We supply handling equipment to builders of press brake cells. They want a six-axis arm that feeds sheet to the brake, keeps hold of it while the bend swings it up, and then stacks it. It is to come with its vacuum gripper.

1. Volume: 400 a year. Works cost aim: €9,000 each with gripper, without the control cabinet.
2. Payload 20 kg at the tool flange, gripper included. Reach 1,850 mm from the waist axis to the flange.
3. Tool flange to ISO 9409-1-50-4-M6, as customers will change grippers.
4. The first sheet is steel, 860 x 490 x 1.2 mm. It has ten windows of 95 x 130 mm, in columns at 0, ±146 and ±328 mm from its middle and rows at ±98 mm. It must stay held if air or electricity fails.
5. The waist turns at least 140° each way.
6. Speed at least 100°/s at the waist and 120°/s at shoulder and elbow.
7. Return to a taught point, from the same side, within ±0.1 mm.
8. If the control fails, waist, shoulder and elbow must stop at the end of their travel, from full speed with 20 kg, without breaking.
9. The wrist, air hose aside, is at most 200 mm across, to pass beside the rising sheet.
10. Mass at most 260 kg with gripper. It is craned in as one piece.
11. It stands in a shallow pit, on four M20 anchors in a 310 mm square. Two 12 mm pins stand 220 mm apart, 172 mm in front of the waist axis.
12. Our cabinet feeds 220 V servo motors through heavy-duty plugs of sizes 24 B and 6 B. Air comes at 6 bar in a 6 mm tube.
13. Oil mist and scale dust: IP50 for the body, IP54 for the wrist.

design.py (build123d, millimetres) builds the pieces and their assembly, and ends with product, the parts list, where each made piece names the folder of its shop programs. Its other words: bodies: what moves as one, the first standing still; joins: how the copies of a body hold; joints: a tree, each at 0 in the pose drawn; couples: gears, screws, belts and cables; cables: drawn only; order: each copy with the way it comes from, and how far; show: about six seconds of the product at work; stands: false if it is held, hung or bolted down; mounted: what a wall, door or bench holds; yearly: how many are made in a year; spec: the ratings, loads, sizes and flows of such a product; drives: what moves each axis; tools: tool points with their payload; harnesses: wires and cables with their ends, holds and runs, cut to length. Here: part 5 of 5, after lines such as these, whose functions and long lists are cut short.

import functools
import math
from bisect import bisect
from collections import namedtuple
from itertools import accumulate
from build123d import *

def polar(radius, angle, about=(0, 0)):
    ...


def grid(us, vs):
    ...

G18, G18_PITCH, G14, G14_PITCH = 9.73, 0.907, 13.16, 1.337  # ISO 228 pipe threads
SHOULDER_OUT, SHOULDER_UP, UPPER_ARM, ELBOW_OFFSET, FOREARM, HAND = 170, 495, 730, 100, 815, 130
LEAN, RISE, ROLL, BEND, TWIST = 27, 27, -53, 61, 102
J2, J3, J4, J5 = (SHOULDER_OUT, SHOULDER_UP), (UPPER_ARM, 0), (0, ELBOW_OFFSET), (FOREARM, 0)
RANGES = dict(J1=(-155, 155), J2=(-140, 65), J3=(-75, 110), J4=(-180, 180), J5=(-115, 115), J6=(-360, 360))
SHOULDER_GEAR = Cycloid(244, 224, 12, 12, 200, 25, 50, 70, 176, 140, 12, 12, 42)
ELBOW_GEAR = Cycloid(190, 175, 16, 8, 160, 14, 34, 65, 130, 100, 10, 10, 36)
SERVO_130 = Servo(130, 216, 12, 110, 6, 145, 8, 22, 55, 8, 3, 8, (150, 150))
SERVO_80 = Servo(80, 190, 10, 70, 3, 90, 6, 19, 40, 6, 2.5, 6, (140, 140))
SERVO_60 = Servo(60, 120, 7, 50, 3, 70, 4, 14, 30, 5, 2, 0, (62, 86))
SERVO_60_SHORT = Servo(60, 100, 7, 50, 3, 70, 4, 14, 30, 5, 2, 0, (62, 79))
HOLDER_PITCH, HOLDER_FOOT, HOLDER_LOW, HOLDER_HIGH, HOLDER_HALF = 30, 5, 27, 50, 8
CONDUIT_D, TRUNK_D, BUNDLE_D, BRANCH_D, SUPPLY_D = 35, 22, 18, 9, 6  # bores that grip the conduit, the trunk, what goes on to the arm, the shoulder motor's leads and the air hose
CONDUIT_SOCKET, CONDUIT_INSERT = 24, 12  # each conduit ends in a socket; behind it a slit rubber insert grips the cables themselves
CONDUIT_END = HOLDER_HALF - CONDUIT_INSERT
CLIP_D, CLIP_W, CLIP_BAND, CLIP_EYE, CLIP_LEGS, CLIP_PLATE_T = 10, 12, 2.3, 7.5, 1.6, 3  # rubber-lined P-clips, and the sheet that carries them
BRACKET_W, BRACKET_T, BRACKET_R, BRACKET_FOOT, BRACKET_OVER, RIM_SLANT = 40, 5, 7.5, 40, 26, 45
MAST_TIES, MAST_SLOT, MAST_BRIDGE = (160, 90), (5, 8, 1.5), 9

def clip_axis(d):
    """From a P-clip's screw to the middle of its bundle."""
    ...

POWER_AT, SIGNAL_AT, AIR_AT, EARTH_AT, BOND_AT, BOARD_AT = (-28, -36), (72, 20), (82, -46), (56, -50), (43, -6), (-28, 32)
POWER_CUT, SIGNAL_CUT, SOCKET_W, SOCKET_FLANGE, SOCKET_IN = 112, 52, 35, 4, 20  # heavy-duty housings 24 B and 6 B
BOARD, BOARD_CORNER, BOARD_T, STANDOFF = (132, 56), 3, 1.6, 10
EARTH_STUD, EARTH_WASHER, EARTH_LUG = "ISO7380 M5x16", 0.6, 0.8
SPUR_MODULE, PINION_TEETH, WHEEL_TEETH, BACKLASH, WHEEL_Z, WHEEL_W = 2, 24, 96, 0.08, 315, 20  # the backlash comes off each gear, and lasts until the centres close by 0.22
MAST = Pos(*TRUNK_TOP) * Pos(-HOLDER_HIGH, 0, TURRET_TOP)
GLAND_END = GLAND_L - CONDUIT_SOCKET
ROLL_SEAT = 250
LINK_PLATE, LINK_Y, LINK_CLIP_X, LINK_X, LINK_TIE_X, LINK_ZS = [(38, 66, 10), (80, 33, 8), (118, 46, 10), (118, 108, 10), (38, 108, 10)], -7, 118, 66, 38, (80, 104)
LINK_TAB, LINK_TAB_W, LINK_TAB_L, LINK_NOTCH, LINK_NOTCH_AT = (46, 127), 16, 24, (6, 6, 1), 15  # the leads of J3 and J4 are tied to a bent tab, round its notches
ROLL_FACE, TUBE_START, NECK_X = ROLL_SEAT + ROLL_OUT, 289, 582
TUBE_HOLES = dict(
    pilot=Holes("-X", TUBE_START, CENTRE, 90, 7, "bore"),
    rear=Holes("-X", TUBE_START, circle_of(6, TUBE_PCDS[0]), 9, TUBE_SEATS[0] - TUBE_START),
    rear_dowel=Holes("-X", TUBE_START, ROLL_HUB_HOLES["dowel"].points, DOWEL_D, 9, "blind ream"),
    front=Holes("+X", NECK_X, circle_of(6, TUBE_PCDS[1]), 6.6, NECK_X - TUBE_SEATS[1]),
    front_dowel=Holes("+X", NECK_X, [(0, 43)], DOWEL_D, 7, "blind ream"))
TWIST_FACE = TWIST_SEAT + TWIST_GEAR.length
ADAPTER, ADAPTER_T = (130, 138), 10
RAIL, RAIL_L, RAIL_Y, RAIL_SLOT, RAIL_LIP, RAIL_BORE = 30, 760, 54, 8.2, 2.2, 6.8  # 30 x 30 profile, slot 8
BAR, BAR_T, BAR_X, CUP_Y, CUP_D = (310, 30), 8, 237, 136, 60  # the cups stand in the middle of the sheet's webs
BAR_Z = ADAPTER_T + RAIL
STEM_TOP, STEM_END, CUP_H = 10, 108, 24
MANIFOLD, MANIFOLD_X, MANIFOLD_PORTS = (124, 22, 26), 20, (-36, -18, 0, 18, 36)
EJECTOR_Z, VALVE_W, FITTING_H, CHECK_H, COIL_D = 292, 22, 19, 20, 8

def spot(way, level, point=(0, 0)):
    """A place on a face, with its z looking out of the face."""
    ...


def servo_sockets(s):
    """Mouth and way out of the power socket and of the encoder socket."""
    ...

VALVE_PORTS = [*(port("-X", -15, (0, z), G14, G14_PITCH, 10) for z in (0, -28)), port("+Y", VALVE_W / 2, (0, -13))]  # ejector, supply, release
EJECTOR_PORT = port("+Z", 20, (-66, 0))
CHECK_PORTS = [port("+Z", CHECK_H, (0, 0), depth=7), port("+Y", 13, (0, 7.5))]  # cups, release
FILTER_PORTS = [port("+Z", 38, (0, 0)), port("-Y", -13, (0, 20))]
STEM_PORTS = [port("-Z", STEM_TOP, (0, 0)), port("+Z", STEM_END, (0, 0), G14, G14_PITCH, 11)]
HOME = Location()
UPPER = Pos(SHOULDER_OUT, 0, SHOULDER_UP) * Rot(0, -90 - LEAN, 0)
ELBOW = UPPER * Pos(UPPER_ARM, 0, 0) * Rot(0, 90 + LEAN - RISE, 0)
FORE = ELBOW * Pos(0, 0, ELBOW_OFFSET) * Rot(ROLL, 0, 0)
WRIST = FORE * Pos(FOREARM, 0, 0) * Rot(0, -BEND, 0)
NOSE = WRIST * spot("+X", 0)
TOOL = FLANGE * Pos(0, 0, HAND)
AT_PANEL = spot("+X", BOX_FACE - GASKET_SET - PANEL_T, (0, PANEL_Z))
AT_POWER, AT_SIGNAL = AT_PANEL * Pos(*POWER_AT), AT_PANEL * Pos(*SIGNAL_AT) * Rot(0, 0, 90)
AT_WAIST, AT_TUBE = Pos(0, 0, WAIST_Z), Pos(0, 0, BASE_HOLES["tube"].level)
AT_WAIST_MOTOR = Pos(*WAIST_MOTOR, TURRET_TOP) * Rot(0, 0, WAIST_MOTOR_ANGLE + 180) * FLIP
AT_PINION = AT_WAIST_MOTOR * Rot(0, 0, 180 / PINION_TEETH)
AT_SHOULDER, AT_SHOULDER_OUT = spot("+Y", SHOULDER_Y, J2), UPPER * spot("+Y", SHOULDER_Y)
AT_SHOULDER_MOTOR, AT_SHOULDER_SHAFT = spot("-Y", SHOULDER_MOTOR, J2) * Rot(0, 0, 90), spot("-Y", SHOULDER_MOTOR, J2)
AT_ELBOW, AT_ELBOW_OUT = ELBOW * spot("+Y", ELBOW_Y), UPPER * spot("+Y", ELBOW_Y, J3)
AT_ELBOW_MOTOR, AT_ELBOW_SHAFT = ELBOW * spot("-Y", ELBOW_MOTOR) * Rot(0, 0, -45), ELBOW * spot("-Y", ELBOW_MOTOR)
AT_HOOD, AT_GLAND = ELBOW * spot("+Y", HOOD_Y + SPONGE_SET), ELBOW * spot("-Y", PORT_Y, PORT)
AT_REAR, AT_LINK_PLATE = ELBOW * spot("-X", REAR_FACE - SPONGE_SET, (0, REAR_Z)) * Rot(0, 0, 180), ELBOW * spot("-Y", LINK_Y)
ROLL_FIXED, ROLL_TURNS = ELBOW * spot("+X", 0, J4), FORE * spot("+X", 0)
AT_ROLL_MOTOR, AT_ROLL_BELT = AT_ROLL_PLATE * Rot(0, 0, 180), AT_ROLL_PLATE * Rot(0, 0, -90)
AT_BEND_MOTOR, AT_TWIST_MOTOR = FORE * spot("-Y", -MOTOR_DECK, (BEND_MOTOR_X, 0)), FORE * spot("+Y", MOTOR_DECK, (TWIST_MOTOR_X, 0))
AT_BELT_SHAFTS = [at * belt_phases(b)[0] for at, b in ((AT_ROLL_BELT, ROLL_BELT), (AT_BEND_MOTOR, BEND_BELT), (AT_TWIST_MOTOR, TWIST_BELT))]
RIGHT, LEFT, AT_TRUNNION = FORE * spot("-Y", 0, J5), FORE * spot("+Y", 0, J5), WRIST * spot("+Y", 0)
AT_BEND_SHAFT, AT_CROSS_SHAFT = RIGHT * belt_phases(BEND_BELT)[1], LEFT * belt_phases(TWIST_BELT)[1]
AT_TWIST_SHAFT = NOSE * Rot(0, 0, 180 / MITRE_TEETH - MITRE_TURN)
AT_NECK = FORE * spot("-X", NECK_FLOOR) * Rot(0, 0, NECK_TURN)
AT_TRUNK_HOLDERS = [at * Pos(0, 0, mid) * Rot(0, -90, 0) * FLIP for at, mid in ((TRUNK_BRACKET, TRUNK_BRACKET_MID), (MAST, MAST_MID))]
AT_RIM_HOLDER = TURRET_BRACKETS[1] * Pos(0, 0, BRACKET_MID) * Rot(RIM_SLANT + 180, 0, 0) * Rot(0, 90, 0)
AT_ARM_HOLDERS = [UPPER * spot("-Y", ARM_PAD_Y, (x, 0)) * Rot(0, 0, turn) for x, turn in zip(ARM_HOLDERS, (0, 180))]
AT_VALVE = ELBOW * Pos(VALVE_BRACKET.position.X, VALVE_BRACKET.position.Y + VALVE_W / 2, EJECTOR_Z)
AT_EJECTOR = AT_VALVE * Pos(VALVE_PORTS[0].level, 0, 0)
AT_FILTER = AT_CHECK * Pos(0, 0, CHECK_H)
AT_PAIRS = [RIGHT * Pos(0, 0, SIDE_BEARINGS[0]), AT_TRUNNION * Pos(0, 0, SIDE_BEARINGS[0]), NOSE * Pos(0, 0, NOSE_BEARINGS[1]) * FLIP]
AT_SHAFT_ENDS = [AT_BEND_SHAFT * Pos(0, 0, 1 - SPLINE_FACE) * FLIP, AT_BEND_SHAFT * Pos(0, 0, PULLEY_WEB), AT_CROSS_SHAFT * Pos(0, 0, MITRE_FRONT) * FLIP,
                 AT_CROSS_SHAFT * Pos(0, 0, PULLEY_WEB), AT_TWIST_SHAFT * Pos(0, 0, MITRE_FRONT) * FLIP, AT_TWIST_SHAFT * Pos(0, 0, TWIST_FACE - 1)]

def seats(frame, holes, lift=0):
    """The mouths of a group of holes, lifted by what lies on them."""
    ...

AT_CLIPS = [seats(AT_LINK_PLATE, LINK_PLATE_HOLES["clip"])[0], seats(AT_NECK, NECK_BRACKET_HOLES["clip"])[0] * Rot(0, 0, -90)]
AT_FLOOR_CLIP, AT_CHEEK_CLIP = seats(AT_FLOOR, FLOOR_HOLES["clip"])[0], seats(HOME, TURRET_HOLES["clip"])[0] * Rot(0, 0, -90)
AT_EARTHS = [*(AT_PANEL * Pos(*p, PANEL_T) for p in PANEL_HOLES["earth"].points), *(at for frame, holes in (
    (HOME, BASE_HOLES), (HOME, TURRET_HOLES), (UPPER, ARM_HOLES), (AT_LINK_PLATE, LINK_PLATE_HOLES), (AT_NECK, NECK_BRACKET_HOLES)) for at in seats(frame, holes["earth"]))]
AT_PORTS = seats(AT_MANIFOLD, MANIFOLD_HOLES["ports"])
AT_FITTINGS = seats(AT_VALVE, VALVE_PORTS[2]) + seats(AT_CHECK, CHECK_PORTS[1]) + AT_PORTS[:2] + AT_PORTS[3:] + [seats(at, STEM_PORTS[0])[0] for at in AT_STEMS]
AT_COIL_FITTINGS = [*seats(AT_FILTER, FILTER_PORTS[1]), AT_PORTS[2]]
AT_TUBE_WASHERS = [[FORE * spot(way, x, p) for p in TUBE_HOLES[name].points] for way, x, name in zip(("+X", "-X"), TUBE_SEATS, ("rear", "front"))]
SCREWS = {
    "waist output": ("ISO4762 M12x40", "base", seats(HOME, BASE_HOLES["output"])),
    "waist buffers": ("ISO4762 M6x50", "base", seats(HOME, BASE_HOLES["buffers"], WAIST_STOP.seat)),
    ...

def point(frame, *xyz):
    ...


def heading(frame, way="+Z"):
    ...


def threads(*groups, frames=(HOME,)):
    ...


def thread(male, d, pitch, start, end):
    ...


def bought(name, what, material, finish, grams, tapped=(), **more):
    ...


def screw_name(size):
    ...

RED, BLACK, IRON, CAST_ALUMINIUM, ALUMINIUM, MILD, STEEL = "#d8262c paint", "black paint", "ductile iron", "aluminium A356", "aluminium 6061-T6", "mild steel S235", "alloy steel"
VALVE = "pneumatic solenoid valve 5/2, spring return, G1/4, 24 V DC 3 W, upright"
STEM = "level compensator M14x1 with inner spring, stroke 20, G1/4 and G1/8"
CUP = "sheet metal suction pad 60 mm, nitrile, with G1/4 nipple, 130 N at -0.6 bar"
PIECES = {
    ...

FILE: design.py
    **bought("Standoff", "brass board pillar M3 x 10 with 4 mm stud", "brass", "brass", 2, thread(True, 3, 0.5, 0, -4) + thread(False, 3, 0.5, STANDOFF, STANDOFF - 7)),
    **bought("Valve", VALVE, "aluminium", "aluminium", 110, threads(*VALVE_PORTS)),
    **bought("Valve coil", VALVE, "PA6", "black plastic", 70),
    **bought("Ejector", "in-line vacuum ejector with steel G1/4 nipple and silencer, 60 litres a minute at 6 bar", "aluminium", "#2a7fc0 paint", 210,
             threads(EJECTOR_PORT) + [{"male": True, "d": G14, "pitch": G14_PITCH, "from": [0, 0, 0], "to": [8, 0, 0]}]),
    **bought("Non-return valve", "vacuum non-return valve G1/8, released by pilot air", "aluminium", "aluminium", 30, threads(*CHECK_PORTS) + thread(True, G18, G18_PITCH, 0, -6)),
    **bought("Vacuum filter", "vacuum filter G1/8 with gauge port", "aluminium", "aluminium", 50, threads(*FILTER_PORTS) + thread(True, G18, G18_PITCH, 0, -6)),
    **bought("Vacuum switch", "vacuum switch G1/8, 24 V DC, PNP, M8 socket", "PA6", "black plastic", 30, thread(True, G18, G18_PITCH, 0, -6)),
    **bought("Supply fitting", f"push-in pneumatic fitting G1/4, {SUPPLY_D} mm tube, straight, 10 bar", "brass", "nickel", 22, thread(True, G14, G14_PITCH, 0, -8)),
    **bought("Hose fitting", "push-in pneumatic fitting G1/8, 6 mm tube, straight, 10 bar", "brass", "nickel", 14, thread(True, G18, G18_PITCH, 0, -6)),
    **bought("Coil fitting", "push-in pneumatic fitting G1/8, 8 mm tube, straight, 10 bar", "brass", "nickel", 16, thread(True, G18, G18_PITCH, 0, -6)),
    **bought("Slot nut", "T-slot nut for 30 profile, slot 8, M6", MILD, "zinc steel", 8, thread(False, 6, 1, 1.2, -6)),
    **bought("Stem guide", STEM, "brass", "nickel", 40, thread(True, 14, 1, STEM_TOP + 14, BAR_Z + BAR_T)),
    **bought("Stem plunger", STEM, "stainless steel", "stainless steel", 60, threads(*STEM_PORTS)),
    **bought("Stem nut", "panel nut M14x1", "brass", "nickel", 6, thread(False, 14, 1, 0, 5)),
    **bought("Cup fitting", CUP, "brass", "nickel", 23, thread(True, G14, G14_PITCH, 0, -9.5)),
    **bought("Suction cup", CUP, "nitrile rubber", "#c9c9c4 plastic", 13, flexible=True),
    # Cap screws are class 12.9 and black, button screws bright. All but the earth screws are set with threadlocker; in the ABS hood and cover it is a dry nylon patch
    **{screw_name(size): {"bought": size, **({"finish": "zinc steel"} if "ISO7380" in size else {})} for size, _, _ in SCREWS.values()},
}


# ---- Bodies and joints
def copies(name, *numbers):
    return [f"{name}-{n}" for n in numbers]


def ones(*names):
    return [f"{name}-1" for name in names]


def screw_copies(job):
    size, before = SCREWS[job][0], list(SCREWS.values())[:list(SCREWS).index(job)]
    first = 1 + sum(len(places) for kind, _, places in before if kind == size)
    return copies(screw_name(size), *range(first, first + len(SCREWS[job][2])))


def on_shaft(n):
    return [c for name in ("Shaft bearing inner ring", "Key", "End washer") for c in copies(name, 2 * n - 1, 2 * n)] + [f"Bearing spacer-{n}"]


def round_shaft(n):
    return [*copies("Shaft bearing outer ring", 2 * n - 1, 2 * n), f"Shaft seal-{n}", f"Circlip-{n}"]


SHOULDER_WASHERS, ELBOW_WASHERS = (copies(name, *range(1, g.out_screws + 1)) for name, g in (("Shoulder washer", SHOULDER_GEAR), ("Elbow washer", ELBOW_GEAR)))
REAR_WASHERS, FRONT_WASHERS = (copies(name, *range(1, len(places) + 1)) for name, places in zip(("Forearm washer", "Neck washer"), AT_TUBE_WASHERS))
MEMBERS = {
    "base": ["Base-1"],
    "turret": [*ones("Turret", "J1 reducer case", "J1 case O-ring", "Wheel bearing outer ring", "Tube seal", "Waist boot", "Stop dog", "J2 reducer case", "J2 case O-ring"), "Earth lock washer-4", "Plate washer-7",
               *copies("Main servo", 1, 2), *copies("Motor O-ring", 1, 2), *copies("Grease plug", 1, 2, 3, 4), *copies("Shoulder buffer", 1, 2),
               *ones("Trunk mast", "Bracket", "Turret conduit clamp", "Cheek clip"), "Trunk clamp-2"],
    "upper arm": [*ones("Upper arm", "Nameplate", "J2 reducer carrier", "J3 reducer carrier", "J3 carrier O-ring"), "Carrier O-ring-2", *copies("Dowel", 2, 3), *copies("Arm conduit clamp", 1, 2),
                  *SHOULDER_WASHERS, *ELBOW_WASHERS, "Earth lock washer-5"],
    "elbow": [*ones("Elbow housing", "J3 reducer case", "J3 case O-ring", "Elbow servo", "J3 motor O-ring", "Elbow hood", "Elbow cover", "Conduit gland", "Roll motor plate", "Roll servo",
                    "Roll belt", "Roll collar", "J4 reducer case", "Valve", "Valve coil", "Supply fitting", "Ejector", "Non-return valve", "Vacuum filter", "Vacuum switch", "Coil fitting",
                    "Hood gasket", "Elbow gasket", "Link plate", "Harness clip"), *copies("Hose fitting", 1, 2), *copies("Earth lock washer", 6, 7), "End washer-7",
              *ones("Grommet", "Hose grommet"), *copies("Plate washer", *range(1, 7)), *copies("Grease plug", 5, 6), *copies("Elbow buffer", 1, 2), "Bracket-2"],
    "forearm": [*ones("Forearm", "J4 reducer output", "Roll hub", "Cable sleeve", "Neck bracket", "Wrist housing", "Bend belt", "Twist belt", "Bend cap", "J5 flexspline", "Support cap", "Support bearing outer ring"),
                *(c for name in ("Wrist gasket", "Wrist cover", "Wrist motor plate", "Wrist servo") for c in copies(name, 1, 2)), *copies("Dowel", 4, 5), *round_shaft(1),
                *REAR_WASHERS, *FRONT_WASHERS, "Harness clip-2", "Earth lock washer-8"],
    "wrist": [*ones("Wrist body", "J5 circular spline", "Trunnion", "Support bearing inner ring", "Twist cap", "J6 flexspline", "Twist collar", "End cap"), *copies("Taper plug", 2, 3),
              *round_shaft(2), *round_shaft(3)],
    "tool": [*ones("Tool flange", "J6 circular spline", "Adapter plate", "Manifold", "Manifold plug", "Sheet blank"), "Dowel-6", *copies("Rail", 1, 2), *copies("Cross bar", 1, 2),
             *copies("Slot nut", *range(1, 11)), *copies("Hose fitting", *range(3, 11)), "Coil fitting-2",
             *(c for name in ("Stem guide", "Stem plunger", "Stem nut", "Cup fitting", "Suction cup") for c in copies(name, 1, 2, 3, 4))],
    "J1 input": ones("J1 centre gear", "Waist wheel", "Wheel bearing inner ring"),
    "J1 rotor": ones("Main servo rotor", "Waist pinion", "Pinion washer"),
    "J2 rotor": ["Main servo rotor-2", "J2 input gear-1"],
    "J3 rotor": ones("Elbow servo rotor", "J3 input gear"),
    "J4 input": ones("J4 wave generator", "Roll pulley"),
    "J4 rotor": ones("Roll servo rotor", "Motor pulley", "Set screw"),
    "J5 input": [*ones("Bend shaft", "J5 wave generator", "Wrist pulley"), *on_shaft(1)],
    "J5 rotor": ["Wrist servo rotor-1", "Motor pulley-2", "Set screw-2"],
    "J6 input": ["Twist shaft-1", "J6 wave generator-1", "Mitre gear-2", *on_shaft(3)],
    "J6 cross shaft": ["Cross shaft-1", "Mitre gear-1", "Wrist pulley-2", *on_shaft(2)],
    "J6 rotor": ["Wrist servo rotor-2", "Motor pulley-3", "Set screw-3"],
}
BODIES = {name: members + [c for job in SCREWS if SCREWS[job][1] == name for c in screw_copies(job)] for name, members in MEMBERS.items()}


def hinge(name, on, moves, frame, way="+Z", posed=0):
    return {"name": name, "type": "hinge", "on": on, "moves": moves, "at": point(frame), "axis": heading(frame, way), **({"range": [end - posed for end in RANGES[name]]} if name in RANGES else {})}


# The ranges are the controller's. J1 to J3 have buffers behind them; J4 to J6 have none.
# With this gripper on, the controller keeps J5 within 100 degrees while the rails lie along the forearm, which they would meet at 103.
JOINTS = [
    hinge("J1", "base", "turret", AT_WAIST, "+Z"),
    hinge("J2", "turret", "upper arm", AT_SHOULDER, "-Z", LEAN),
    hinge("J3", "upper arm", "elbow", AT_ELBOW, "-Z", RISE - LEAN),
    hinge("J4", "elbow", "forearm", ROLL_FIXED * Pos(0, 0, ROLL_FACE), "+Z", ROLL),
    hinge("J5", "forearm", "wrist", RIGHT, "+Z", BEND),
    hinge("J6", "wrist", "tool", NOSE * Pos(0, 0, TWIST_FACE), "+Z", TWIST),
    *(hinge(name, on, name, frame, way) for name, on, frame, way in (
        ("J1 input", "turret", Pos(0, 0, WHEEL_Z), "+Z"), ("J1 rotor", "turret", AT_WAIST_MOTOR, "-Z"), ("J2 rotor", "turret", AT_SHOULDER_MOTOR, "+Z"),
        ("J3 rotor", "elbow", AT_ELBOW_MOTOR, "+Z"), ("J4 input", "elbow", ROLL_FIXED * Pos(0, 0, ROLL_SEAT), "+Z"), ("J4 rotor", "elbow", AT_ROLL_MOTOR, "+Z"),
        ("J5 input", "forearm", AT_PAIRS[0], "+Z"), ("J5 rotor", "forearm", AT_BEND_MOTOR, "+Z"), ("J6 input", "wrist", AT_PAIRS[2], "-Z"),
        ("J6 cross shaft", "wrist", AT_PAIRS[1], "+Z"), ("J6 rotor", "forearm", AT_TWIST_MOTOR, "+Z"))),
]
COUPLES = [
    {"follows": "J1 input", "drive": "J1", "ratio": -36.75, "between": ["J1 centre gear-1", "J1 reducer carrier-1"], "unit": True},
    {"follows": "J1 rotor", "drive": "J1 input", "ratio": -WHEEL_TEETH / PINION_TEETH, "between": ["Waist pinion-1", "Waist wheel-1"]},
    {"follows": "J2 rotor", "drive": "J2", "ratio": 111, "between": ["J2 input gear-1", "J2 reducer carrier-1"], "unit": True},
    {"follows": "J3 rotor", "drive": "J3", "ratio": -121, "between": ["J3 input gear-1", "J3 reducer carrier-1"], "unit": True},
    {"follows": "J4 input", "drive": "J4", "ratio": -50, "between": ["J4 wave generator-1", "J4 reducer output-1"], "unit": True},
    {"follows": "J4 rotor", "drive": "J4 input", "between": ["Motor pulley-1", "Roll pulley-1"], "belt": "Roll belt-1"},
    {"follows": "J5 input", "drive": "J5", "ratio": 81, "between": ["J5 wave generator-1", "J5 circular spline-1"], "unit": True},
    {"follows": "J5 rotor", "drive": "J5 input", "between": ["Motor pulley-2", "Wrist pulley-1"], "belt": "Bend belt-1"},
    {"follows": "J6 input", "drive": "J6", "ratio": 51, "between": ["J6 wave generator-1", "J6 circular spline-1"], "unit": True},
    {"follows": "J6 cross shaft", "drive": "J6 input", "ratio": -1, "between": ["Mitre gear-1", "Mitre gear-2"]},
    {"follows": "J6 rotor", "drive": "J6 cross shaft", "between": ["Motor pulley-3", "Wrist pulley-2"], "belt": "Twist belt-1"},  # it also turns with J5, which the controller cancels
]
# Rated and peak: the motor's torque x ratio x efficiency (0.8 cycloidal, 0.7 strain wave), or the reducer's rating where that is less.
DRIVES = [
    {"joint": "J1", "by": ["Main servo-1", "Main servo rotor-1"], "rated": 980, "peak": 2450, "speed": 110, "brake": True},
    {"joint": "J2", "by": ["Main servo-2", "Main servo rotor-2"], "rated": 1020, "peak": 2550, "speed": 140, "brake": True},
    {"joint": "J3", "by": ["Elbow servo-1", "Elbow servo rotor-1"], "rated": 387, "peak": 1029, "speed": 134, "brake": True},
    {"joint": "J4", "by": ["Roll servo-1", "Roll servo rotor-1"], "rated": 76, "peak": 216, "speed": 273, "brake": True},
    {"joint": "J5", "by": ["Wrist servo-1", "Wrist servo rotor-1"], "rated": 58, "peak": 137, "speed": 240, "brake": True},
    {"joint": "J6", "by": ["Wrist servo-2", "Wrist servo rotor-2"], "rated": 25, "peak": 56, "speed": 375, "brake": True, "with": "J5"},
]
# The dowels are m6 in H7, a light drive fit, and the shells of lip seals and end cap are 0.3 oversize; all are drawn at their nominal size
# Liquid gasket closes the faces of the wrist's reducers and caps, and the pipe threads have their seals; neither is a join here
JOINS = [
    *([f"Dowel-{k + 1}", host, "press"] for k, host in enumerate(ones("Base", "Upper arm", "Upper arm", "Roll hub", "Wrist housing", "Tool flange"))),
    ["Tube seal-1", "Turret-1", "press"], ["End cap-1", "Wrist body-1", "press"], ["Waist boot-1", "Turret-1", "press"],
    *([bush, "Cable tube-1", "press"] for bush in copies("Tube bush", 1, 2)),
    *([f"Shaft seal-{k + 1}", host, "press"] for k, host in enumerate(ones("Bend cap", "Trunnion", "Twist cap"))),
    ["Wheel bearing inner ring-1", "J1 centre gear-1", "press"],
    ["Support bearing inner ring-1", "Trunnion-1", "press"],
    *([f"Shaft bearing inner ring-{k + 1}", ones("Bend shaft", "Cross shaft", "Twist shaft")[k // 2], "press"] for k in range(6)),
]


# ---- Order of assembly
def put(names, frame=None, way="+Z", travel=150):
    return {"put": [names] if isinstance(names, str) else names, **({"from": heading(frame, way), "travel": travel} if frame else {})}


def lead(name, frame, *moves):
    """A step with several straight moves, from the piece's place outward."""
    return {"put": [name], "path": [heading(frame, move) for move in moves]}


def tighten(job, travel=120):
    return put(screw_copies(job), SCREWS[job][2][0], travel=travel)


def unit(name, steps, frame, way="+Z", travel=250):
    """A group that is built aside, and the step that brings it."""
    return [{"group": name, "steps": steps}, put("@" + name, frame, way, travel)]


def rings(name, n=1):
    return [f"{name} inner ring-{n}", f"{name} outer ring-{n}"]


def cartridge(n, housing, shaft):
    """Both bearings are pressed on by their inner rings, with the shaft standing on its end."""
    at, turned_with = AT_PAIRS[n - 1], (AT_BEND_SHAFT, AT_CROSS_SHAFT, AT_TWIST_SHAFT)[n - 1]
    return [put(housing), *unit(f"input shaft {n}", [put(shaft), put(rings("Shaft bearing", 2 * n - 1), at), put(f"Bearing spacer-{n}", at)], at),
            put(f"Shaft seal-{n}", at), put(rings("Shaft bearing", 2 * n), at), put(f"Circlip-{n}", at), put(f"Key-{2 * n - 1}", turned_with, "+X", 80), lead(f"Key-{2 * n}", turned_with, (3, 0, 0), (0, 0, 60))]


def shaft_end(n):
    return [put(f"End washer-{n}", AT_SHAFT_ENDS[n - 1]), tighten(f"shaft end {n}", 150)]


def pocketed(washers, job, holes, lift, out):
    """Washers and screws that go into the forearm's pockets from the side."""
    return [lead(name, FORE, (lift, 0, 0), (out, 3 * y, 3 * z)) for names in (washers, screw_copies(job)) for name, (y, z) in zip(names, holes.points)]


def earthed(job, *numbers):
    return [put(copies("Earth lock washer", *numbers), AT_EARTHS[numbers[0] - 1], travel=260), tighten(job, 260)]


def belt_motor(n, motor, motor_plate, job):
    at = AT_BELT_SHAFTS[n - 1]
    return [put(motor), put(motor_plate, at), tighten(job, 150), put(f"Motor pulley-{n}", at), put(f"Set screw-{n}", at, "+Y", 60)]


# For this the base stands on a trestle, so that its underside is reached. The belts are endless: "threaded" means slipped over the pulleys with the motor slack
# The input gears of J2 and J3 are screwed to their motors on the bench, and go in and out with them; here they come with the reducers that they are sold with
# The wheel bearing is pressed on by its inner ring, while the centre gear stands on a post through the carrier's bore.
TURRET_STEPS = [
    put("Turret-1"), put("Tube seal-1", HOME, "-Z"),
    *unit("waist reducer", [put(ones("J1 reducer case", "J1 reducer carrier", "J1 centre gear")), put("J1 case O-ring-1", HOME), put("Carrier O-ring-1", HOME, "-Z"),
                            put("Waist wheel-1", HOME), tighten("wheel"), put(rings("Wheel bearing"), HOME)], HOME, "-Z"),
    tighten("waist case")]
# The roll motor goes in with its belt hung on it while the nose is still open to hand and eye. The reducer's flangeless pulley then slides into the slack belt,
# the jack screw draws it tight, its span is plucked through the hood's opening, and the plate's four screws lock it.
ELBOW_STEPS = [
    put("Elbow housing-1"), lead("Link plate-1", ELBOW, (0, 10, 0), (-78, 0, -77), (0, 150, 0)), tighten("link plate"),
    *unit("elbow reducer", [put(ones("J3 reducer case", "J3 reducer carrier", "J3 input gear")), put("J3 case O-ring-1", AT_ELBOW), put("J3 carrier O-ring-1", AT_ELBOW, "-Z")], ELBOW, "-Y"),
    tighten("elbow case"), put(copies("Grease plug", 5, 6), ELBOW, "+Y"),
    *unit("elbow motor", [put(ones("Elbow servo", "Elbow servo rotor")), put("J3 motor O-ring-1", AT_ELBOW_MOTOR)], ELBOW, "+Y"),
    tighten("elbow motor", 220), tighten("elbow gear"), put(copies("Elbow buffer", 1, 2), ELBOW, "-Y"), tighten("elbow buffers"),
    *unit("roll motor", belt_motor(1, ones("Roll servo", "Roll servo rotor"), "Roll motor plate-1", "roll motor"), ELBOW, "-X", 320), {"put": ["Roll belt-1"], "in_place": "threaded"},
    put(copies("Plate washer", 1, 2, 3, 4), ELBOW, "+X"), tighten("roll plate", 150),
    *unit("roll reducer", [put(ones("J4 reducer case", "J4 reducer output", "J4 wave generator")), put("Roll collar-1", ELBOW, "-X"), put("Roll pulley-1", ELBOW, "-X"), tighten("roll pulley")], ELBOW, "+X"),
    tighten("roll case"), put("End washer-7", ELBOW), tighten("roll jack"),
    put("Roll hub-1", ELBOW, "+X"), tighten("roll output"), put("Dowel-4", ELBOW, "+X"), put("Cable sleeve-1", ELBOW, "+X"), tighten("sleeve"),
    put("Conduit gland-1", AT_GLAND), tighten("gland")]

# The wrist's harness is laid first, through the open neck and out of the side windows. Each motor is plugged outside, and draws its leads back in as it goes home.
# The clip is shut on the harness after that, and the forearm slides over its tail.
WRIST_STEPS = [
    put("Wrist housing-1"), put("Dowel-5", FORE, "-X"), put("Neck bracket-1", AT_NECK), tighten("neck bracket"),
    {"group": "twist motor", "steps": belt_motor(3, ["Wrist servo-2", "Wrist servo rotor-2"], "Wrist motor plate-2", "twist motor")},
    lead("@twist motor", FORE, (20, 0, 0), (0, 10, 0), (40, 0, 0), (0, 170, 0)), tighten("twist plate"),
    *unit("bend motor", belt_motor(2, ["Wrist servo-1", "Wrist servo rotor-1"], "Wrist motor plate-1", "bend motor"), RIGHT), tighten("bend plate"),
    put("Harness clip-2", AT_CLIPS[1]), tighten("neck clip"), *earthed("neck earth", 8),
    *unit("wrist body", [put("Wrist body-1"), put("Taper plug-2", WRIST)], WRIST, "+X", 200),
    put(ones("J5 flexspline", "J5 circular spline", "J5 wave generator"), RIGHT), tighten("bend spline", 150),
    *unit("bend input", cartridge(1, "Bend cap-1", "Bend shaft-1"), RIGHT), tighten("bend cap"), *shaft_end(1), put("End cap-1", LEFT),
    *unit("cross drive", [*cartridge(2, "Trunnion-1", "Cross shaft-1"), put("Mitre gear-1", LEFT, "-Z"), *shaft_end(3)], LEFT), tighten("trunnion"),
    put(rings("Support bearing"), LEFT), put("Support cap-1", LEFT), tighten("support cap"),
    *unit("twist input", [*cartridge(3, "Twist cap-1", "Twist shaft-1"), put("Mitre gear-2", NOSE, "-Z"), *shaft_end(5)], NOSE),
    put(ones("J6 flexspline", "J6 circular spline", "J6 wave generator"), NOSE), *shaft_end(6), put("Twist collar-1", NOSE), tighten("twist collar"),
    *unit("tool flange", [put("Tool flange-1"), put("Dowel-6", NOSE)], NOSE), tighten("tool flange"),
    put("Wrist pulley-1", RIGHT), *shaft_end(2), {"put": ["Bend belt-1"], "in_place": "threaded"},
    put("Wrist pulley-2", LEFT), *shaft_end(4), {"put": ["Twist belt-1"], "in_place": "threaded"},
    put("Taper plug-3", WRIST, "-Z"), put("Forearm-1", FORE, "-X"), *pocketed(FRONT_WASHERS, "forearm front", TUBE_HOLES["front"], -27, 0)]
FLOOR_STEPS = [
    put("Floor plate-1"), put("Trunk bracket-1", HOME), tighten("trunk bracket"), put("Trunk clamp-1", AT_TRUNK_HOLDERS[0]), tighten("base holder"), put("Floor clip-1", HOME), tighten("floor clip")]
PANEL_STEPS = [
    put("Connector plate-1"), put(ones("Power socket", "Signal socket", "Air inlet"), AT_PANEL, "-Z"), tighten("sockets"), put("Air inlet nut-1", AT_PANEL),
    put(copies("Earth stud", 1, 2), AT_PANEL, "-Z"), put(copies("Earth lock washer", 1, 2), AT_PANEL), put(copies("Earth nut", 1, 2), AT_PANEL),
    put(copies("Standoff", *range(1, 7)), AT_PANEL), put("Encoder board-1", AT_PANEL), tighten("board"), put("Connector gasket-1", AT_PANEL)]
GRIPPER_STEPS = [
    put("Adapter plate-1"), put(copies("Rail", 1, 2), TOOL),
    *(put(copies("Slot nut", *numbers), TOOL, way, RAIL_L) for numbers, way in (((1, 2, 5, 6, 9), "-X"), ((3, 4, 7, 8, 10), "+X"))),
    tighten("rails"), put(copies("Cross bar", 1, 2), TOOL), tighten("bars"), put("Manifold-1", TOOL, "-Y"), tighten("manifold"), put("Manifold plug-1", TOOL, "+X"),
    *(put([f"Stem guide-{n}", f"Stem plunger-{n}"], TOOL) for n in range(1, 5)), put(copies("Stem nut", 1, 2, 3, 4), TOOL, "-Z"),
    *(put([f"Cup fitting-{n}", f"Suction cup-{n}"], TOOL) for n in range(1, 5)), put([*copies("Hose fitting", *range(3, 11)), "Coil fitting-2"], TOOL, "-Z")]
VACUUM_STEPS = [
    put(ones("Valve", "Valve coil")), put("Supply fitting-1", ELBOW, "-X"), put("Ejector-1", ELBOW, "-X"), put("Non-return valve-1", ELBOW), put("Vacuum filter-1", ELBOW),
    put("Vacuum switch-1", ELBOW), put("Coil fitting-1", ELBOW, "-Y"), put(copies("Hose fitting", 1, 2), ELBOW, "+Y")]
ORDER = [
    put("Base-1"), put(["Dowel-1", *copies("Stop buffer", 1, 2)], HOME), tighten("waist buffers"), put("Taper plug-1", HOME, "+X"), *earthed("site earth", 3),
    *unit("turret", TURRET_STEPS, HOME), tighten("waist output", 280), put("Stop dog-1", HOME), put("Plate washer-7", HOME), tighten("dog keeper"),
    *unit("cable tube", [put("Cable tube-1"), put("Tube O-ring-1", HOME, travel=200)], HOME, "-Z", 400), tighten("tube", 280),
    put("Tube bush-1", HOME, "-Z", 280), *(lead(name, HOME, (0, 0, 20), (0, -200, 0)) for name in ("Tube bush-2", "Waist boot-1")),
    *unit("waist motor", [put(ones("Main servo", "Main servo rotor")), put("Motor O-ring-1", AT_PINION), put("Waist pinion-1", AT_PINION), put("Pinion washer-1", AT_PINION), tighten("pinion")], HOME, travel=400),
    tighten("waist motor", 260), put(copies("Grease plug", 1, 2), HOME),
    *unit("shoulder reducer", [put(ones("J2 reducer case", "J2 reducer carrier", "J2 input gear")), put("J2 case O-ring-1", AT_SHOULDER), put("Carrier O-ring-2", AT_SHOULDER, "-Z")], HOME, "-Y"),
    tighten("shoulder case"), put(copies("Grease plug", 3, 4), HOME, "+Y"),
    *unit("shoulder motor", [put(["Main servo-2", "Main servo rotor-2"]), put("Motor O-ring-2", AT_SHOULDER_MOTOR)], HOME, "+Y"),
    tighten("shoulder motor", 260), tighten("shoulder gear"), put(copies("Shoulder buffer", 1, 2), HOME, "-Y"), tighten("shoulder buffers"),
    *unit("mast", [put("Trunk mast-1"), put("Trunk clamp-2", AT_TRUNK_HOLDERS[1]), tighten("centre holder")], HOME, travel=320),
    put("Bracket-1", HOME), tighten("turret brackets"), put("Turret conduit clamp-1", AT_RIM_HOLDER), tighten("rim holder"), put("Cheek clip-1", AT_CHEEK_CLIP), tighten("cheek clip"),
    *unit("upper arm", [put("Upper arm-1"), put(copies("Dowel", 2, 3), UPPER, "+Y"), put(copies("Arm conduit clamp", 1, 2), UPPER, "-Y"), tighten("arm holders"), tighten("mounts")], UPPER, "-Y"),
    put(SHOULDER_WASHERS, UPPER, "-Y"), tighten("shoulder output"), *unit("elbow", ELBOW_STEPS, ELBOW, "+Y"), put(ELBOW_WASHERS, UPPER, "-Y"), tighten("elbow output"),
    *unit("forearm", WRIST_STEPS, FORE, "+X"),
    *pocketed(REAR_WASHERS, "forearm rear", TUBE_HOLES["rear"], 40, 60), put("Harness clip-1", AT_CLIPS[0]), tighten("elbow clip"),
    put("Bracket-2", ELBOW), tighten("valve bracket"), *unit("vacuum unit", VACUUM_STEPS, ELBOW, "+Y"), put(copies("Plate washer", 5, 6), ELBOW, "+Y"), tighten("valve"),
    *unit("floor", FLOOR_STEPS, HOME, "-Z"), tighten("floor"),
    *earthed("turret earth", 4), *earthed("arm earth", 5), *earthed("elbow earth", 6, 7),
    *unit("connector panel", PANEL_STEPS, HOME, "-X"), tighten("panel"),
    put("Elbow gasket-1", AT_REAR), *unit("elbow cover", [put("Elbow cover-1"), put(ones("Grommet", "Hose grommet"), AT_REAR)], AT_REAR), tighten("rear cover"),
    put("Hood gasket-1", AT_HOOD), put("Elbow hood-1", AT_HOOD), tighten("hood"), put("Nameplate-1", UPPER, "-Y"), tighten("nameplate foot"), tighten("nameplate head"),
    put("Wrist gasket-1", RIGHT), put("Wrist cover-1", RIGHT), tighten("right cover"), put("Wrist gasket-2", LEFT), put("Wrist cover-2", LEFT), tighten("left cover"),
    *unit("gripper", GRIPPER_STEPS, TOOL), tighten("adapter"), put("Sheet blank-1", TOOL),
]

# ---- Wiring
# The cabinet is left out. It feeds the power socket and the signal socket:
#   220 V three-phase from six servo drives: J1 and J2 12 A (30 A peak), J3 5 A (15), J4 2.8 A (8.4), J5 and J6 1.5 A (4.5), three twisted cores a motor, with its earth;
#   24 V 3.2 A from the brake relay board: 0.8 A to J1 and to J2, 0.5 A to J3, 0.35 A to each of the others, two more cores to each motor;
#   5 V 0.15 A from each drive to its encoder, and the RS-485 pair back, through the encoder board, which adds 3.6 V from its lithium cell (changed with the 5 V on);
#   24 V 0.2 A from the I/O module: one output to the valve, one input from the vacuum switch.
# The stop buttons on cabinet and pendant open the drives' contactor and the brake relays, and the springs close all six brakes.
# Fuses, overload trips and the no-volt release are in the cabinet.
# The motors' leads are fine-stranded single cores in sleeves, which bear the twist of J1 and J4. Each encoder has three twisted pairs in a screen,
# whose drain wire has a pin in every plug, from the motor's frame to the board, which its pillars earth to the connector plate and so to the signal socket's hood.
# From the power socket's leading earth contact a 2.5 mm2 bond goes on to turret, upper arm, elbow and forearm; where it loops through, the lug is one for two cores.
MOTORS = [  # copy, frame, size, plugs, section, rated amps of winding and brake
    ("Main servo-1", AT_WAIST_MOTOR, SERVO_130, ("M23 6", "M17 7"), 2.5, 12, 0.8), ("Main servo-2", AT_SHOULDER_MOTOR, SERVO_130, ("M23 6", "M17 7"), 2.5, 12, 0.8),
    ("Elbow servo-1", AT_ELBOW_MOTOR, SERVO_80, ("M17 6", "M12 8"), 1, 5, 0.5), ("Roll servo-1", AT_ROLL_MOTOR, SERVO_60, ("Micro-Fit 2x3", "Micro-Fit 2x4"), 0.5, 2.8, 0.35),
    ("Wrist servo-1", AT_BEND_MOTOR, SERVO_60_SHORT, ("Micro-Fit 2x3", "Micro-Fit 2x4"), 0.34, 1.5, 0.35),
    ("Wrist servo-2", AT_TWIST_MOTOR, SERVO_60_SHORT, ("Micro-Fit 2x3", "Micro-Fit 2x4"), 0.34, 1.5, 0.35)]
LINKS, BRAKE_MM2 = dict(zip(("motor link", "encoder link"), zip(("Micro-Fit 2x6", "Micro-Fit 2x7"), LINK_ZS))), 0.34
POWER_CORES = {"U": "brown", "V": "black", "W": "grey", "PE": "green-yellow", "BRAKE": "red", "BRAKE_0V": "blue"}
M23_PINS = (1, 2, 6, 3, 4, 5)  # of those cores in a six-pole M23 power plug, whose third place is the leading earth contact
M8_PINS = (1, 4, 3)  # supply, signal and 0 V in a three-pole M8 plug, IEC 61076-2-104
ENCODER_COLOURS = ("red", "black", "green", "yellow", "pink", "brown", "grey")


def encoder_nets(axis):
    return [f"ENC{axis}_{line}" for line in ("SUPPLY", "RETURN", "A", "B")] + ["VBAT", "GND", "SCREEN"]


def end(copy, by, frame, at, out="+Z", row="+X", **more):
    return {"on": copy, "by": by, "at": point(frame, *at), "out": heading(frame, out), "row": heading(frame, row), **more}


def hold(how, copy, frame, at, along="+X"):
    return {how: copy, "at": point(frame, *at), "along": heading(frame, along)}


def conduit_end(name, copy, frame, onward):
    """The two holds of an end clamp, whose step is at the frame's origin and whose conduit leaves along its z."""
    return {name: hold("by", copy, frame, (0, 0, CONDUIT_INSERT / 3), onward), f"{name} insert": hold("by", copy, frame, (0, 0, -CONDUIT_INSERT / 2), onward)}


def way(frame, *places):
    return [point(frame, *p) for p in places]


def hose(d, start, finish, colour="black"):
    return {"kind": f"{colour} PU hose", "d": d, "from": start, "to": finish}


def cores(kind, start, finish, nets, colours, amps, first=(1, 1), pins=None):
    pins = pins or range(first[1], first[1] + len(nets))
    return {"kind": kind, "from": start, "to": finish, "cores": [[net, str(first[0] + k), str(pins[k]), colour, a] for k, (net, colour, a) in enumerate(zip(nets, colours, amps))]}


def motor_wires(n, start, finish):
    *_, (plug, _), mm2, amps, brake = MOTORS[n - 1]

    def pin(at, k):
        if at == finish and plug == "M23 6":
            return f"{at}.{M23_PINS[k - 1]}"
        return f"{at}.{k + len(POWER_CORES) * (n == 6 and at in LINKS)}"

    return [[core if core == "PE" else f"J{n}_{core}", pin(start, k), pin(finish, k), f"{BRAKE_MM2 if 'BRAKE' in core else mm2} mm2 PTFE 600 V {colour}", load]
            for k, ((core, colour), load) in enumerate(zip(POWER_CORES.items(), (amps, amps, amps, 0, brake, brake)), 1)]


def encoder_cable(n, start, finish):
    first = [1 + len(ENCODER_COLOURS) * (n == 6 and at in LINKS) for at in (start, finish)]
    return {**cores("7x0.14 screened robot cable, three twisted pairs and drain", start, finish, encoder_nets(n), ENCODER_COLOURS, (0.15, 0.15, 0.02, 0.02, 0.001, 0.001, 0), first), "d": 5}


def bond(*lugs):
    return [["PE", f"{a}.1", f"{b}.1", "2.5 mm2 PTFE 600 V green-yellow"] for a, b in zip(lugs, lugs[1:])]


def lug(copy, n, out):
    return end(copy, "ring M5", AT_EARTHS[n - 1], (0, 0, EARTH_WASHER), out, "+Z")


def motor_ends(*axes):
    return {f"{role}{n}": end(copy, plug, frame, *socket, "+Z" if size.frame == 60 else "+X", keyed="numbered sleeves")
            for n, (copy, frame, size, plugs, *_) in enumerate(MOTORS, 1) if n in axes for role, plug, socket in zip(("motor", "encoder"), plugs, servo_sockets(size))}


def link_ends(out, other):
    """The wrist's cables part under the elbow's hood, so that the roll belt or the forearm can be changed."""
    return {name: {"body": "elbow", "by": plug, "at": point(ELBOW, LINK_X, 0, z), "out": heading(ELBOW, out), "row": heading(ELBOW), "mates": f"{other}.{name}", "after": "@floor"}
            for name, (plug, z) in LINKS.items()}


def hose_end(n):
    return end(f"Hose fitting-{n}", "fitting", AT_FITTINGS[n - 1], (0, 0, FITTING_H))


def sleeved(*via):
    return {"via": list(via), "cover": "sleeve"}


def braided(*via):
    return {"via": list(via), "cover": "braid"}


ARM_HARNESS = {
    "name": "Arm", "after": "@floor",
    "ends": {**{f"row{n}": end("Power socket-1", "ferrule", AT_POWER, (13 * (n - 4.5), 0, SOCKET_IN), row="+Y", pitch=4.5) for n in range(1, 9)},
             **{f"board{n}": {"board": "Encoder board-1", "ref": f"J{n}", "keyed": "numbered sleeves"} for n in range(1, 7)},
             **motor_ends(1, 2, 3, 4), **link_ends("-X", "Forearm"),
             "panel earth": lug("Earth stud-2", 2, "-X"), "turret earth": lug(screw_copies("turret earth")[0], 4, "-X"),
             "arm earth": lug(screw_copies("arm earth")[0], 5, "+Y"), "elbow earth": lug(screw_copies("elbow earth")[0], 6, "-X"),
             "air": end("Air inlet-1", "fitting", AT_PANEL, (*AIR_AT, 20)), "supply": end("Supply fitting-1", "fitting", seats(AT_VALVE, VALVE_PORTS[1])[0], (0, 0, FITTING_H)),
             "valve": end("Valve coil-1", "screw", AT_VALVE, (-28, 10, 45), "+Y", pitch=1.5), "switch": end("Vacuum switch-1", "M8 3", AT_FILTER, (0, 10, 62), "+Y", fitted_in_place=True)},
    "holds": {"floor": hold("by", "Floor clip-1", AT_FLOOR_CLIP, clip_axis(TRUNK_D)), "cheek": hold("by", "Cheek clip-1", AT_CHEEK_CLIP, clip_axis(BRANCH_D), "-X"),
              **{name: hold("by", f"Trunk clamp-{n}", AT_TRUNK_HOLDERS[n - 1], (0, 0, HOLDER_HIGH)) for n, name in enumerate(("base", "waist"), 1)},
              **{f"mast{n}": hold("tie", "Trunk mast-1", MAST, (-BRACKET_T - 5.6, 0, z), "-Z") for n, z in enumerate(MAST_TIES, 1)},
              **conduit_end("rim", "Turret conduit clamp-1", AT_RIM_HOLDER * spot("-X", CONDUIT_END, (0, HOLDER_HIGH)), "+Z"),
              **conduit_end("arm1", "Arm conduit clamp-1", AT_ARM_HOLDERS[0] * spot("-X", CONDUIT_END, (0, HOLDER_LOW)), "-Z"),
              **conduit_end("arm2", "Arm conduit clamp-2", AT_ARM_HOLDERS[1] * spot("-X", CONDUIT_END, (0, HOLDER_LOW)), "+Z"),
              **conduit_end("gland", "Conduit gland-1", AT_GLAND * Pos(0, 0, GLAND_END), "-Z"),
              **{f"{name} tie": hold("tie", "Link plate-1", ELBOW, (LINK_TIE_X, LINK_Y + r, z)) for (name, (_, z)), r in zip(LINKS.items(), (3.5, 5))},
              "tab": hold("tie", "Link plate-1", ELBOW, (LINK_TAB[0], LINK_Y + LINK_NOTCH_AT, LINK_TAB[1] + 5.6), "+Y"),
              "ejector": hold("tie", "Ejector-1", AT_EJECTOR, (-24, 13, 0))},
    "runs": [
        *(sleeved(f"row{n}", 268 - 2 * n, [-175, 6 * n - 104, 72 + 5 * n], [-115, 3 * n - 66, 50 + 3 * n], "floor") for n in range(1, 7)),
        *([f"row{n}", 260, [-160, 9 * n - 10, 70], "floor"] for n in (7, 8)), *([f"board{n}", 285 - n, "floor"] for n in range(1, 7)),
        ["air", 274, "floor"], ["panel earth", 300, "floor"], braided("floor", 85, "base"),
        # J1 twists it by 320 degrees a metre: the air hose bears 333, the encoder cables 400 and the cores 780.
        braided("base", 503, [0, 0, 220], [0, 0, 380], "waist"),
        # Over the upper clamp it parts in the open: down the mast to the waist motor and the turret's earth, over the cheek to the shoulder motor, and on to the arm.
        braided("waist", 188, [-20, -8, 612], [-45, -8, 628], [-72, -8, 610], "mast1", MAST_TIES[0] - MAST_TIES[1], "mast2"),
        sleeved("mast2", 200, [-98, 2, 402], [-132, 52, 394], "motor1"), ["mast2", 150, [-98, 16, 404], "encoder1"], ["mast2", 130, [-76, -34, 400], [-52, -50, 372], "turret earth"],
        braided("waist", 175, [27, 15, 625], "cheek"), sleeved("cheek", 130, "motor2"), ["cheek", 100, "encoder2"],
        braided("waist", 430, [-38, -12, 632], [-100, -22, 652], [-168, -36, 600], [-195, -52, 510], [-184, -70, 456], "rim insert"),
        *(braided(name, 10, f"{name} insert") for name in ("rim", "arm1", "arm2", "gland")),
        *({"via": via, "cover": "conduit 26"} for via in (
            # The slanted clamp throws the shoulder's loop clear of the base: it swings 80 above the connector box.
            ["rim", 724, [-90, -170, 328], [26, -212, 300], [135, -210, 362], *way(UPPER, (-20, -178, 0), (100, -142, 0)), "arm1"],
            ["arm2", 560, *way(UPPER, (630, -145, 0), (700, -185, 0)), *way(ELBOW, (5, -240, 50), (35, -235, 125), (55, -170, 152)), "gland"])),
        braided("arm1 insert", 278, "arm2 insert"), ["arm1 insert", 89, *way(UPPER, (240, -152, 26)), "arm earth"],  # inside the arm the bundle has no conduit, and the earth leaves it freely
        sleeved("gland insert", 98, "tab"), sleeved("tab", 125, "motor3"), ["tab", 150, "encoder3"],
        sleeved("tab", 130, *way(ELBOW, (78, 52, 144)), "motor4"), ["tab", 128, *way(ELBOW, (42, 36, 130), (64, 58, 140), (88, 38, 151)), "encoder4"],
        sleeved("gland insert", 190, *way(ELBOW, (45, -35, 146), (16, -2, 118), (14, 2, 90)), "motor link tie"), ["motor link tie", 22, "motor link"],
        ["motor link tie", 72, *way(ELBOW, (58, 4, 66)), "elbow earth"],
        ["gland insert", 200, *way(ELBOW, (52, -35, 154), (28, 8, 150), (6, 12, 122)), "encoder link tie", 21, "encoder link"],
        ["gland insert", 344, *way(ELBOW, (36, -32, 144), (-5, -18, 140), (-28, -18, 140), (-60, -5, 205), (-15, 18, 262)), "supply"],
        {"via": ["gland insert", 384, *way(ELBOW, (38, -5, 138), (-5, 18, 140), (-26, 18, 140), (-44, 34, 205), (-15, 46, 272), (20, 38, 290)), "ejector"], "cover": "shrink"},
        ["ejector", 110, *way(AT_VALVE, (-8, 30, 15), (-22, 40, 42)), "valve"], ["ejector", 195, *way(AT_FILTER, (66, 38, -6), (30, 66, 48)), "switch"]],
    "wires": [*(wire for n in range(1, 7) for wire in motor_wires(n, f"row{n}", f"motor{n}" if n < 5 else "motor link")), *bond("panel earth", "turret earth", "arm earth", "elbow earth")],
    "cables": [
        *(encoder_cable(n, f"board{n}", f"encoder{n}" if n < 5 else "encoder link") for n in range(1, 7)),
        cores("2x0.25 robot cable", "row7", "valve", ("VALVE", "IO_0V"), ("brown", "blue"), (0.13, 0.13)),
        cores("3x0.25 robot cable", "row8", "switch", ("IO_24V", "VACUUM", "IO_0V"), ("brown", "black", "blue"), (0.05, 0.01, 0.05), pins=M8_PINS),
        hose(SUPPLY_D, "air", "supply")]}
FOREARM_HARNESS = {
    "name": "Forearm", "after": "Neck bracket-1",
    "ends": {**motor_ends(5, 6), **link_ends("+X", "Arm"),
             "elbow earth": {**lug(screw_copies("elbow earth")[1], 7, "-X"), "after": "@floor"}, "neck earth": lug(screw_copies("neck earth")[0], 8, "+Y")},
    "holds": {name: {**hold("by", f"Harness clip-{n}", AT_CLIPS[n - 1], clip_axis(CLIP_D)), "after": f"Harness clip-{n}"} for n, name in enumerate(("elbow", "neck"), 1)},
    "runs": [
        ["motor link", 54, "elbow"], ["encoder link", 45, "elbow"], ["elbow earth", 70, *way(ELBOW, (88, 6, 82)), "elbow"],
        {"via": ["elbow", 460, *way(ELBOW, (176, 0, ELBOW_OFFSET), (300, 0, ELBOW_OFFSET)), "neck"], "cover": "braid"},  # J4 twists it by 390 degrees a metre
        sleeved("neck", 172, *way(FORE, (595, 4, 24), (630, 11, 36)), "motor5"), ["neck", 172, *way(FORE, (595, 12, 24), (630, 28, 36)), "encoder5"],
        sleeved("neck", 112, *way(FORE, (595, -10, -22)), "motor6"), ["neck", 112, *way(FORE, (595, -16, -20)), "encoder6"],
        ["neck", 80, *way(AT_NECK, (-3, -2, 2)), "neck earth"]],
    "wires": [*(wire for n in (5, 6) for wire in motor_wires(n, "motor link", f"motor{n}")), *bond("elbow earth", "neck earth")],
    "cables": [encoder_cable(n, "encoder link", f"encoder{n}") for n in (5, 6)]}
PANEL_HARNESS = {
    "name": "Signal link", "after": "Encoder board-1",
    "ends": {"board": {"board": "Encoder board-1", "ref": "J7"},
             "socket": end("Signal socket-1", "solder", AT_SIGNAL, (0, 0, SOCKET_IN), pins={str(k + 1): point(AT_SIGNAL, *p, SOCKET_IN) for k, p in enumerate(grid(range(-15, 16, 6), (-9, -3, 3, 9)))})},
    "runs": [{"via": ["board", 135, *way(AT_PANEL, (38, 28, 68)), "socket"], "cover": "ties"}],
    "cables": [{**cores("2x0.14 twisted pair", "board", "socket", encoder_nets(n)[k:k + 2], ENCODER_COLOURS[k:], (0.15, 0.15), (4 * n + k - 3,) * 2), "d": 2.2} for n in range(1, 7) for k in (0, 2)]}
EARTH_HARNESS = {
    "name": "Earth link", "after": "Earth lock washer-1",
    "ends": {"socket": end("Power socket-1", "ferrule", AT_POWER, (51, -12, SOCKET_IN)), "stud": lug("Earth stud-1", 1, "+Y")},
    "runs": [["socket", 90, *way(AT_PANEL, (38, -36, 42), (54, -22, 20)), "stud"]],
    "wires": [["PE", "socket.1", "stud.1", "2.5 mm2 green-yellow"]]}
RELEASE_HOSE = {
    "name": "Release hose", "ends": {"valve": hose_end(1), "pilot": hose_end(2)},
    "runs": [["valve", 150, *way(AT_VALVE, (-40, 76, 4)), "pilot"]], "cables": [hose(6, "valve", "pilot")]}
CUP_HOSES = [{
    "name": name, "ends": {key: hose_end(n) for key, n in zip(("outer port", "inner port", "near cup", "far cup"), fittings)},
    "holds": {"near": hold("tie", "Rail-1", TOOL, (150 * s, -RAIL_Y - 9, ADAPTER_T - 3.2), (s, 0, 0)), "far": hold("tie", "Rail-2", TOOL, (150 * s, RAIL_Y + 9, ADAPTER_T - 3.2), (s, 0, 0)),
              "across": hold("tie", "Rail-1", TOOL, (112 * s, 9 - RAIL_Y, ADAPTER_T - 3.2), (s, 0, 0))},
    "runs": [["outer port", 148 - 17 * s, *way(TOOL, (MANIFOLD_X + 62 * s, -76, -34)), "near", 152, *way(TOOL, ((BAR_X - 20) * s, -95, -32)), "near cup"],
             ["inner port", 140 - 17 * s, *way(TOOL, (MANIFOLD_X + 42 * s, -80, -42), (80 * s, -58, -12)), "across", 140, *way(TOOL, (131 * s, 9, 6)), "far", 152,
              *way(TOOL, ((BAR_X - 20) * s, 95, -32)), "far cup"]],
    "cables": [hose(6, "outer port", "near cup"), hose(6, "inner port", "far cup")]} for name, s, fittings in (("Upper cup hoses", -1, (3, 4, 7, 8)), ("Lower cup hoses", 1, (6, 5, 9, 10)))]


def coil(places, radius, pitches, steps=4):
    """Points and headings on a helix round the curve through places; its pitch opens from the first of pitches to the second."""
    spine, points, run = Edge.make_spline([Vector(p) for p in places]), [], 0
    spoke = Vector(heading(ELBOW, "-X"))
    while (share := run / spine.length) < 1:
        along, pitch = spine.tangent_at(share), pitches[0] + (pitches[1] - pitches[0]) * share ** 3
        spoke = (spoke - along * spoke.dot(along)).normalized()
        ahead = (along.cross(spoke) * 2 * math.pi * radius + along * pitch).normalized()
        points.append(["elbow" if share < COIL_ON_ELBOW else "forearm", [round(v, 1) for v in spine.position_at(share) + spoke * radius], [round(v, 2) for v in ahead]])
        spoke, run = spoke.rotate(Axis((0, 0, 0), along), 360 / steps), run + pitch / steps
    return points


HARNESSES = [ARM_HARNESS, FOREARM_HARNESS, PANEL_HARNESS, EARTH_HARNESS, RELEASE_HOSE, *CUP_HOSES]
# The vacuum line is a heat-set coil 8 x 6, bought as it is. It is slung round the forearm, where it takes up the turns of J4, J5 and J6.
# With the cups open it holds the switch at only -0.25 bar; the switch is set to -0.6, and a sealed sheet gives -0.85.
COIL_R, COIL_PITCHES, COIL_ON_ELBOW = 17, (20, 42), 0.32
COIL_WRAP = [(250, 128, 50), (310, 96, 110), (360, 76, 165), (380, 73, 215), (400, 72, 265), (435, 70, 315), (478, 67, 360), (510, 64, 420), (532, 66, 470), (556, 84, 515)]  # x, radius, angle
COIL_WAY = [*way(ELBOW, (-22, -56, 352), (90, -44, 305), (185, 45, 270)), *way(ELBOW, *((x, *polar(r, 90 - a, J4)) for x, r, a in COIL_WRAP)),
            *way(FORE, (625, 84, -70), (720, 62, -88), (800, 52, -94), (868, 50, -78), (905, 52, -30))]
COIL_HOSE = {"d": COIL_D, "finish": "#ff5a3c plastic",
             "through": [["elbow", point(AT_COIL_FITTINGS[0], 0, 0, FITTING_H), heading(AT_COIL_FITTINGS[0])], *coil(COIL_WAY, COIL_R, COIL_PITCHES),
                         ["tool", point(AT_COIL_FITTINGS[1], 0, 0, FITTING_H), heading(AT_COIL_FITTINGS[1], "-Z")]]}


def pose(j1, j2, j3, j4, j5, j6, seconds):
    return {"move": {"J1": j1, "J2": j2 - LEAN, "J3": j3 - (RISE - LEAN), "J4": j4 - ROLL, "J5": j5 - BEND, "J6": j6 - TWIST}, "seconds": seconds}


product = {
    "name": "Six-axis press brake tending arm",
    "yearly": 400,
    "pieces": PIECES,
    "bodies": BODIES,
    "joins": JOINS,
    "joints": JOINTS,
    "couples": COUPLES,
    "drives": DRIVES,
    "tools": [{"on": "Tool flange-1", "at": point(TOOL), "payload_kg": 20}],
    "order": ORDER,
    "harnesses": HARNESSES,
    "cables": [COIL_HOSE],
    "show": [pose(-25, 20, -10, 0, 20, 60, 0.8), pose(-45, -30, 10, 0, -70, 20, 1.0), pose(-80, -10, 15, 0, -95, -30, 0.7), pose(-115, -40, 5, 0, -55, -80, 0.8),
             pose(-50, 10, 5, 0, -20, 0, 0.9), pose(15, 36, -36, 0, 90, 90, 1.0), pose(0, LEAN, RISE - LEAN, ROLL, BEND, TWIST, 1.2)],
    "stands": False,
    "mounted": ["Base-1"],
    "spec": {"grams": 234000,  # the arm's 230 kg and the gripper
             "ip": 50,  # the body's; the wrist is IP54
             # The line from the manifold's inlet to an outlet stands 0.6 bar under the room, not over it
             "flows": [{"of": "air", "bar": 0.6, "in": point(AT_PORTS[2], 0, 0, 2), "out": point(AT_PORTS[0], 0, 0, 2), "bore": 3}]},
}
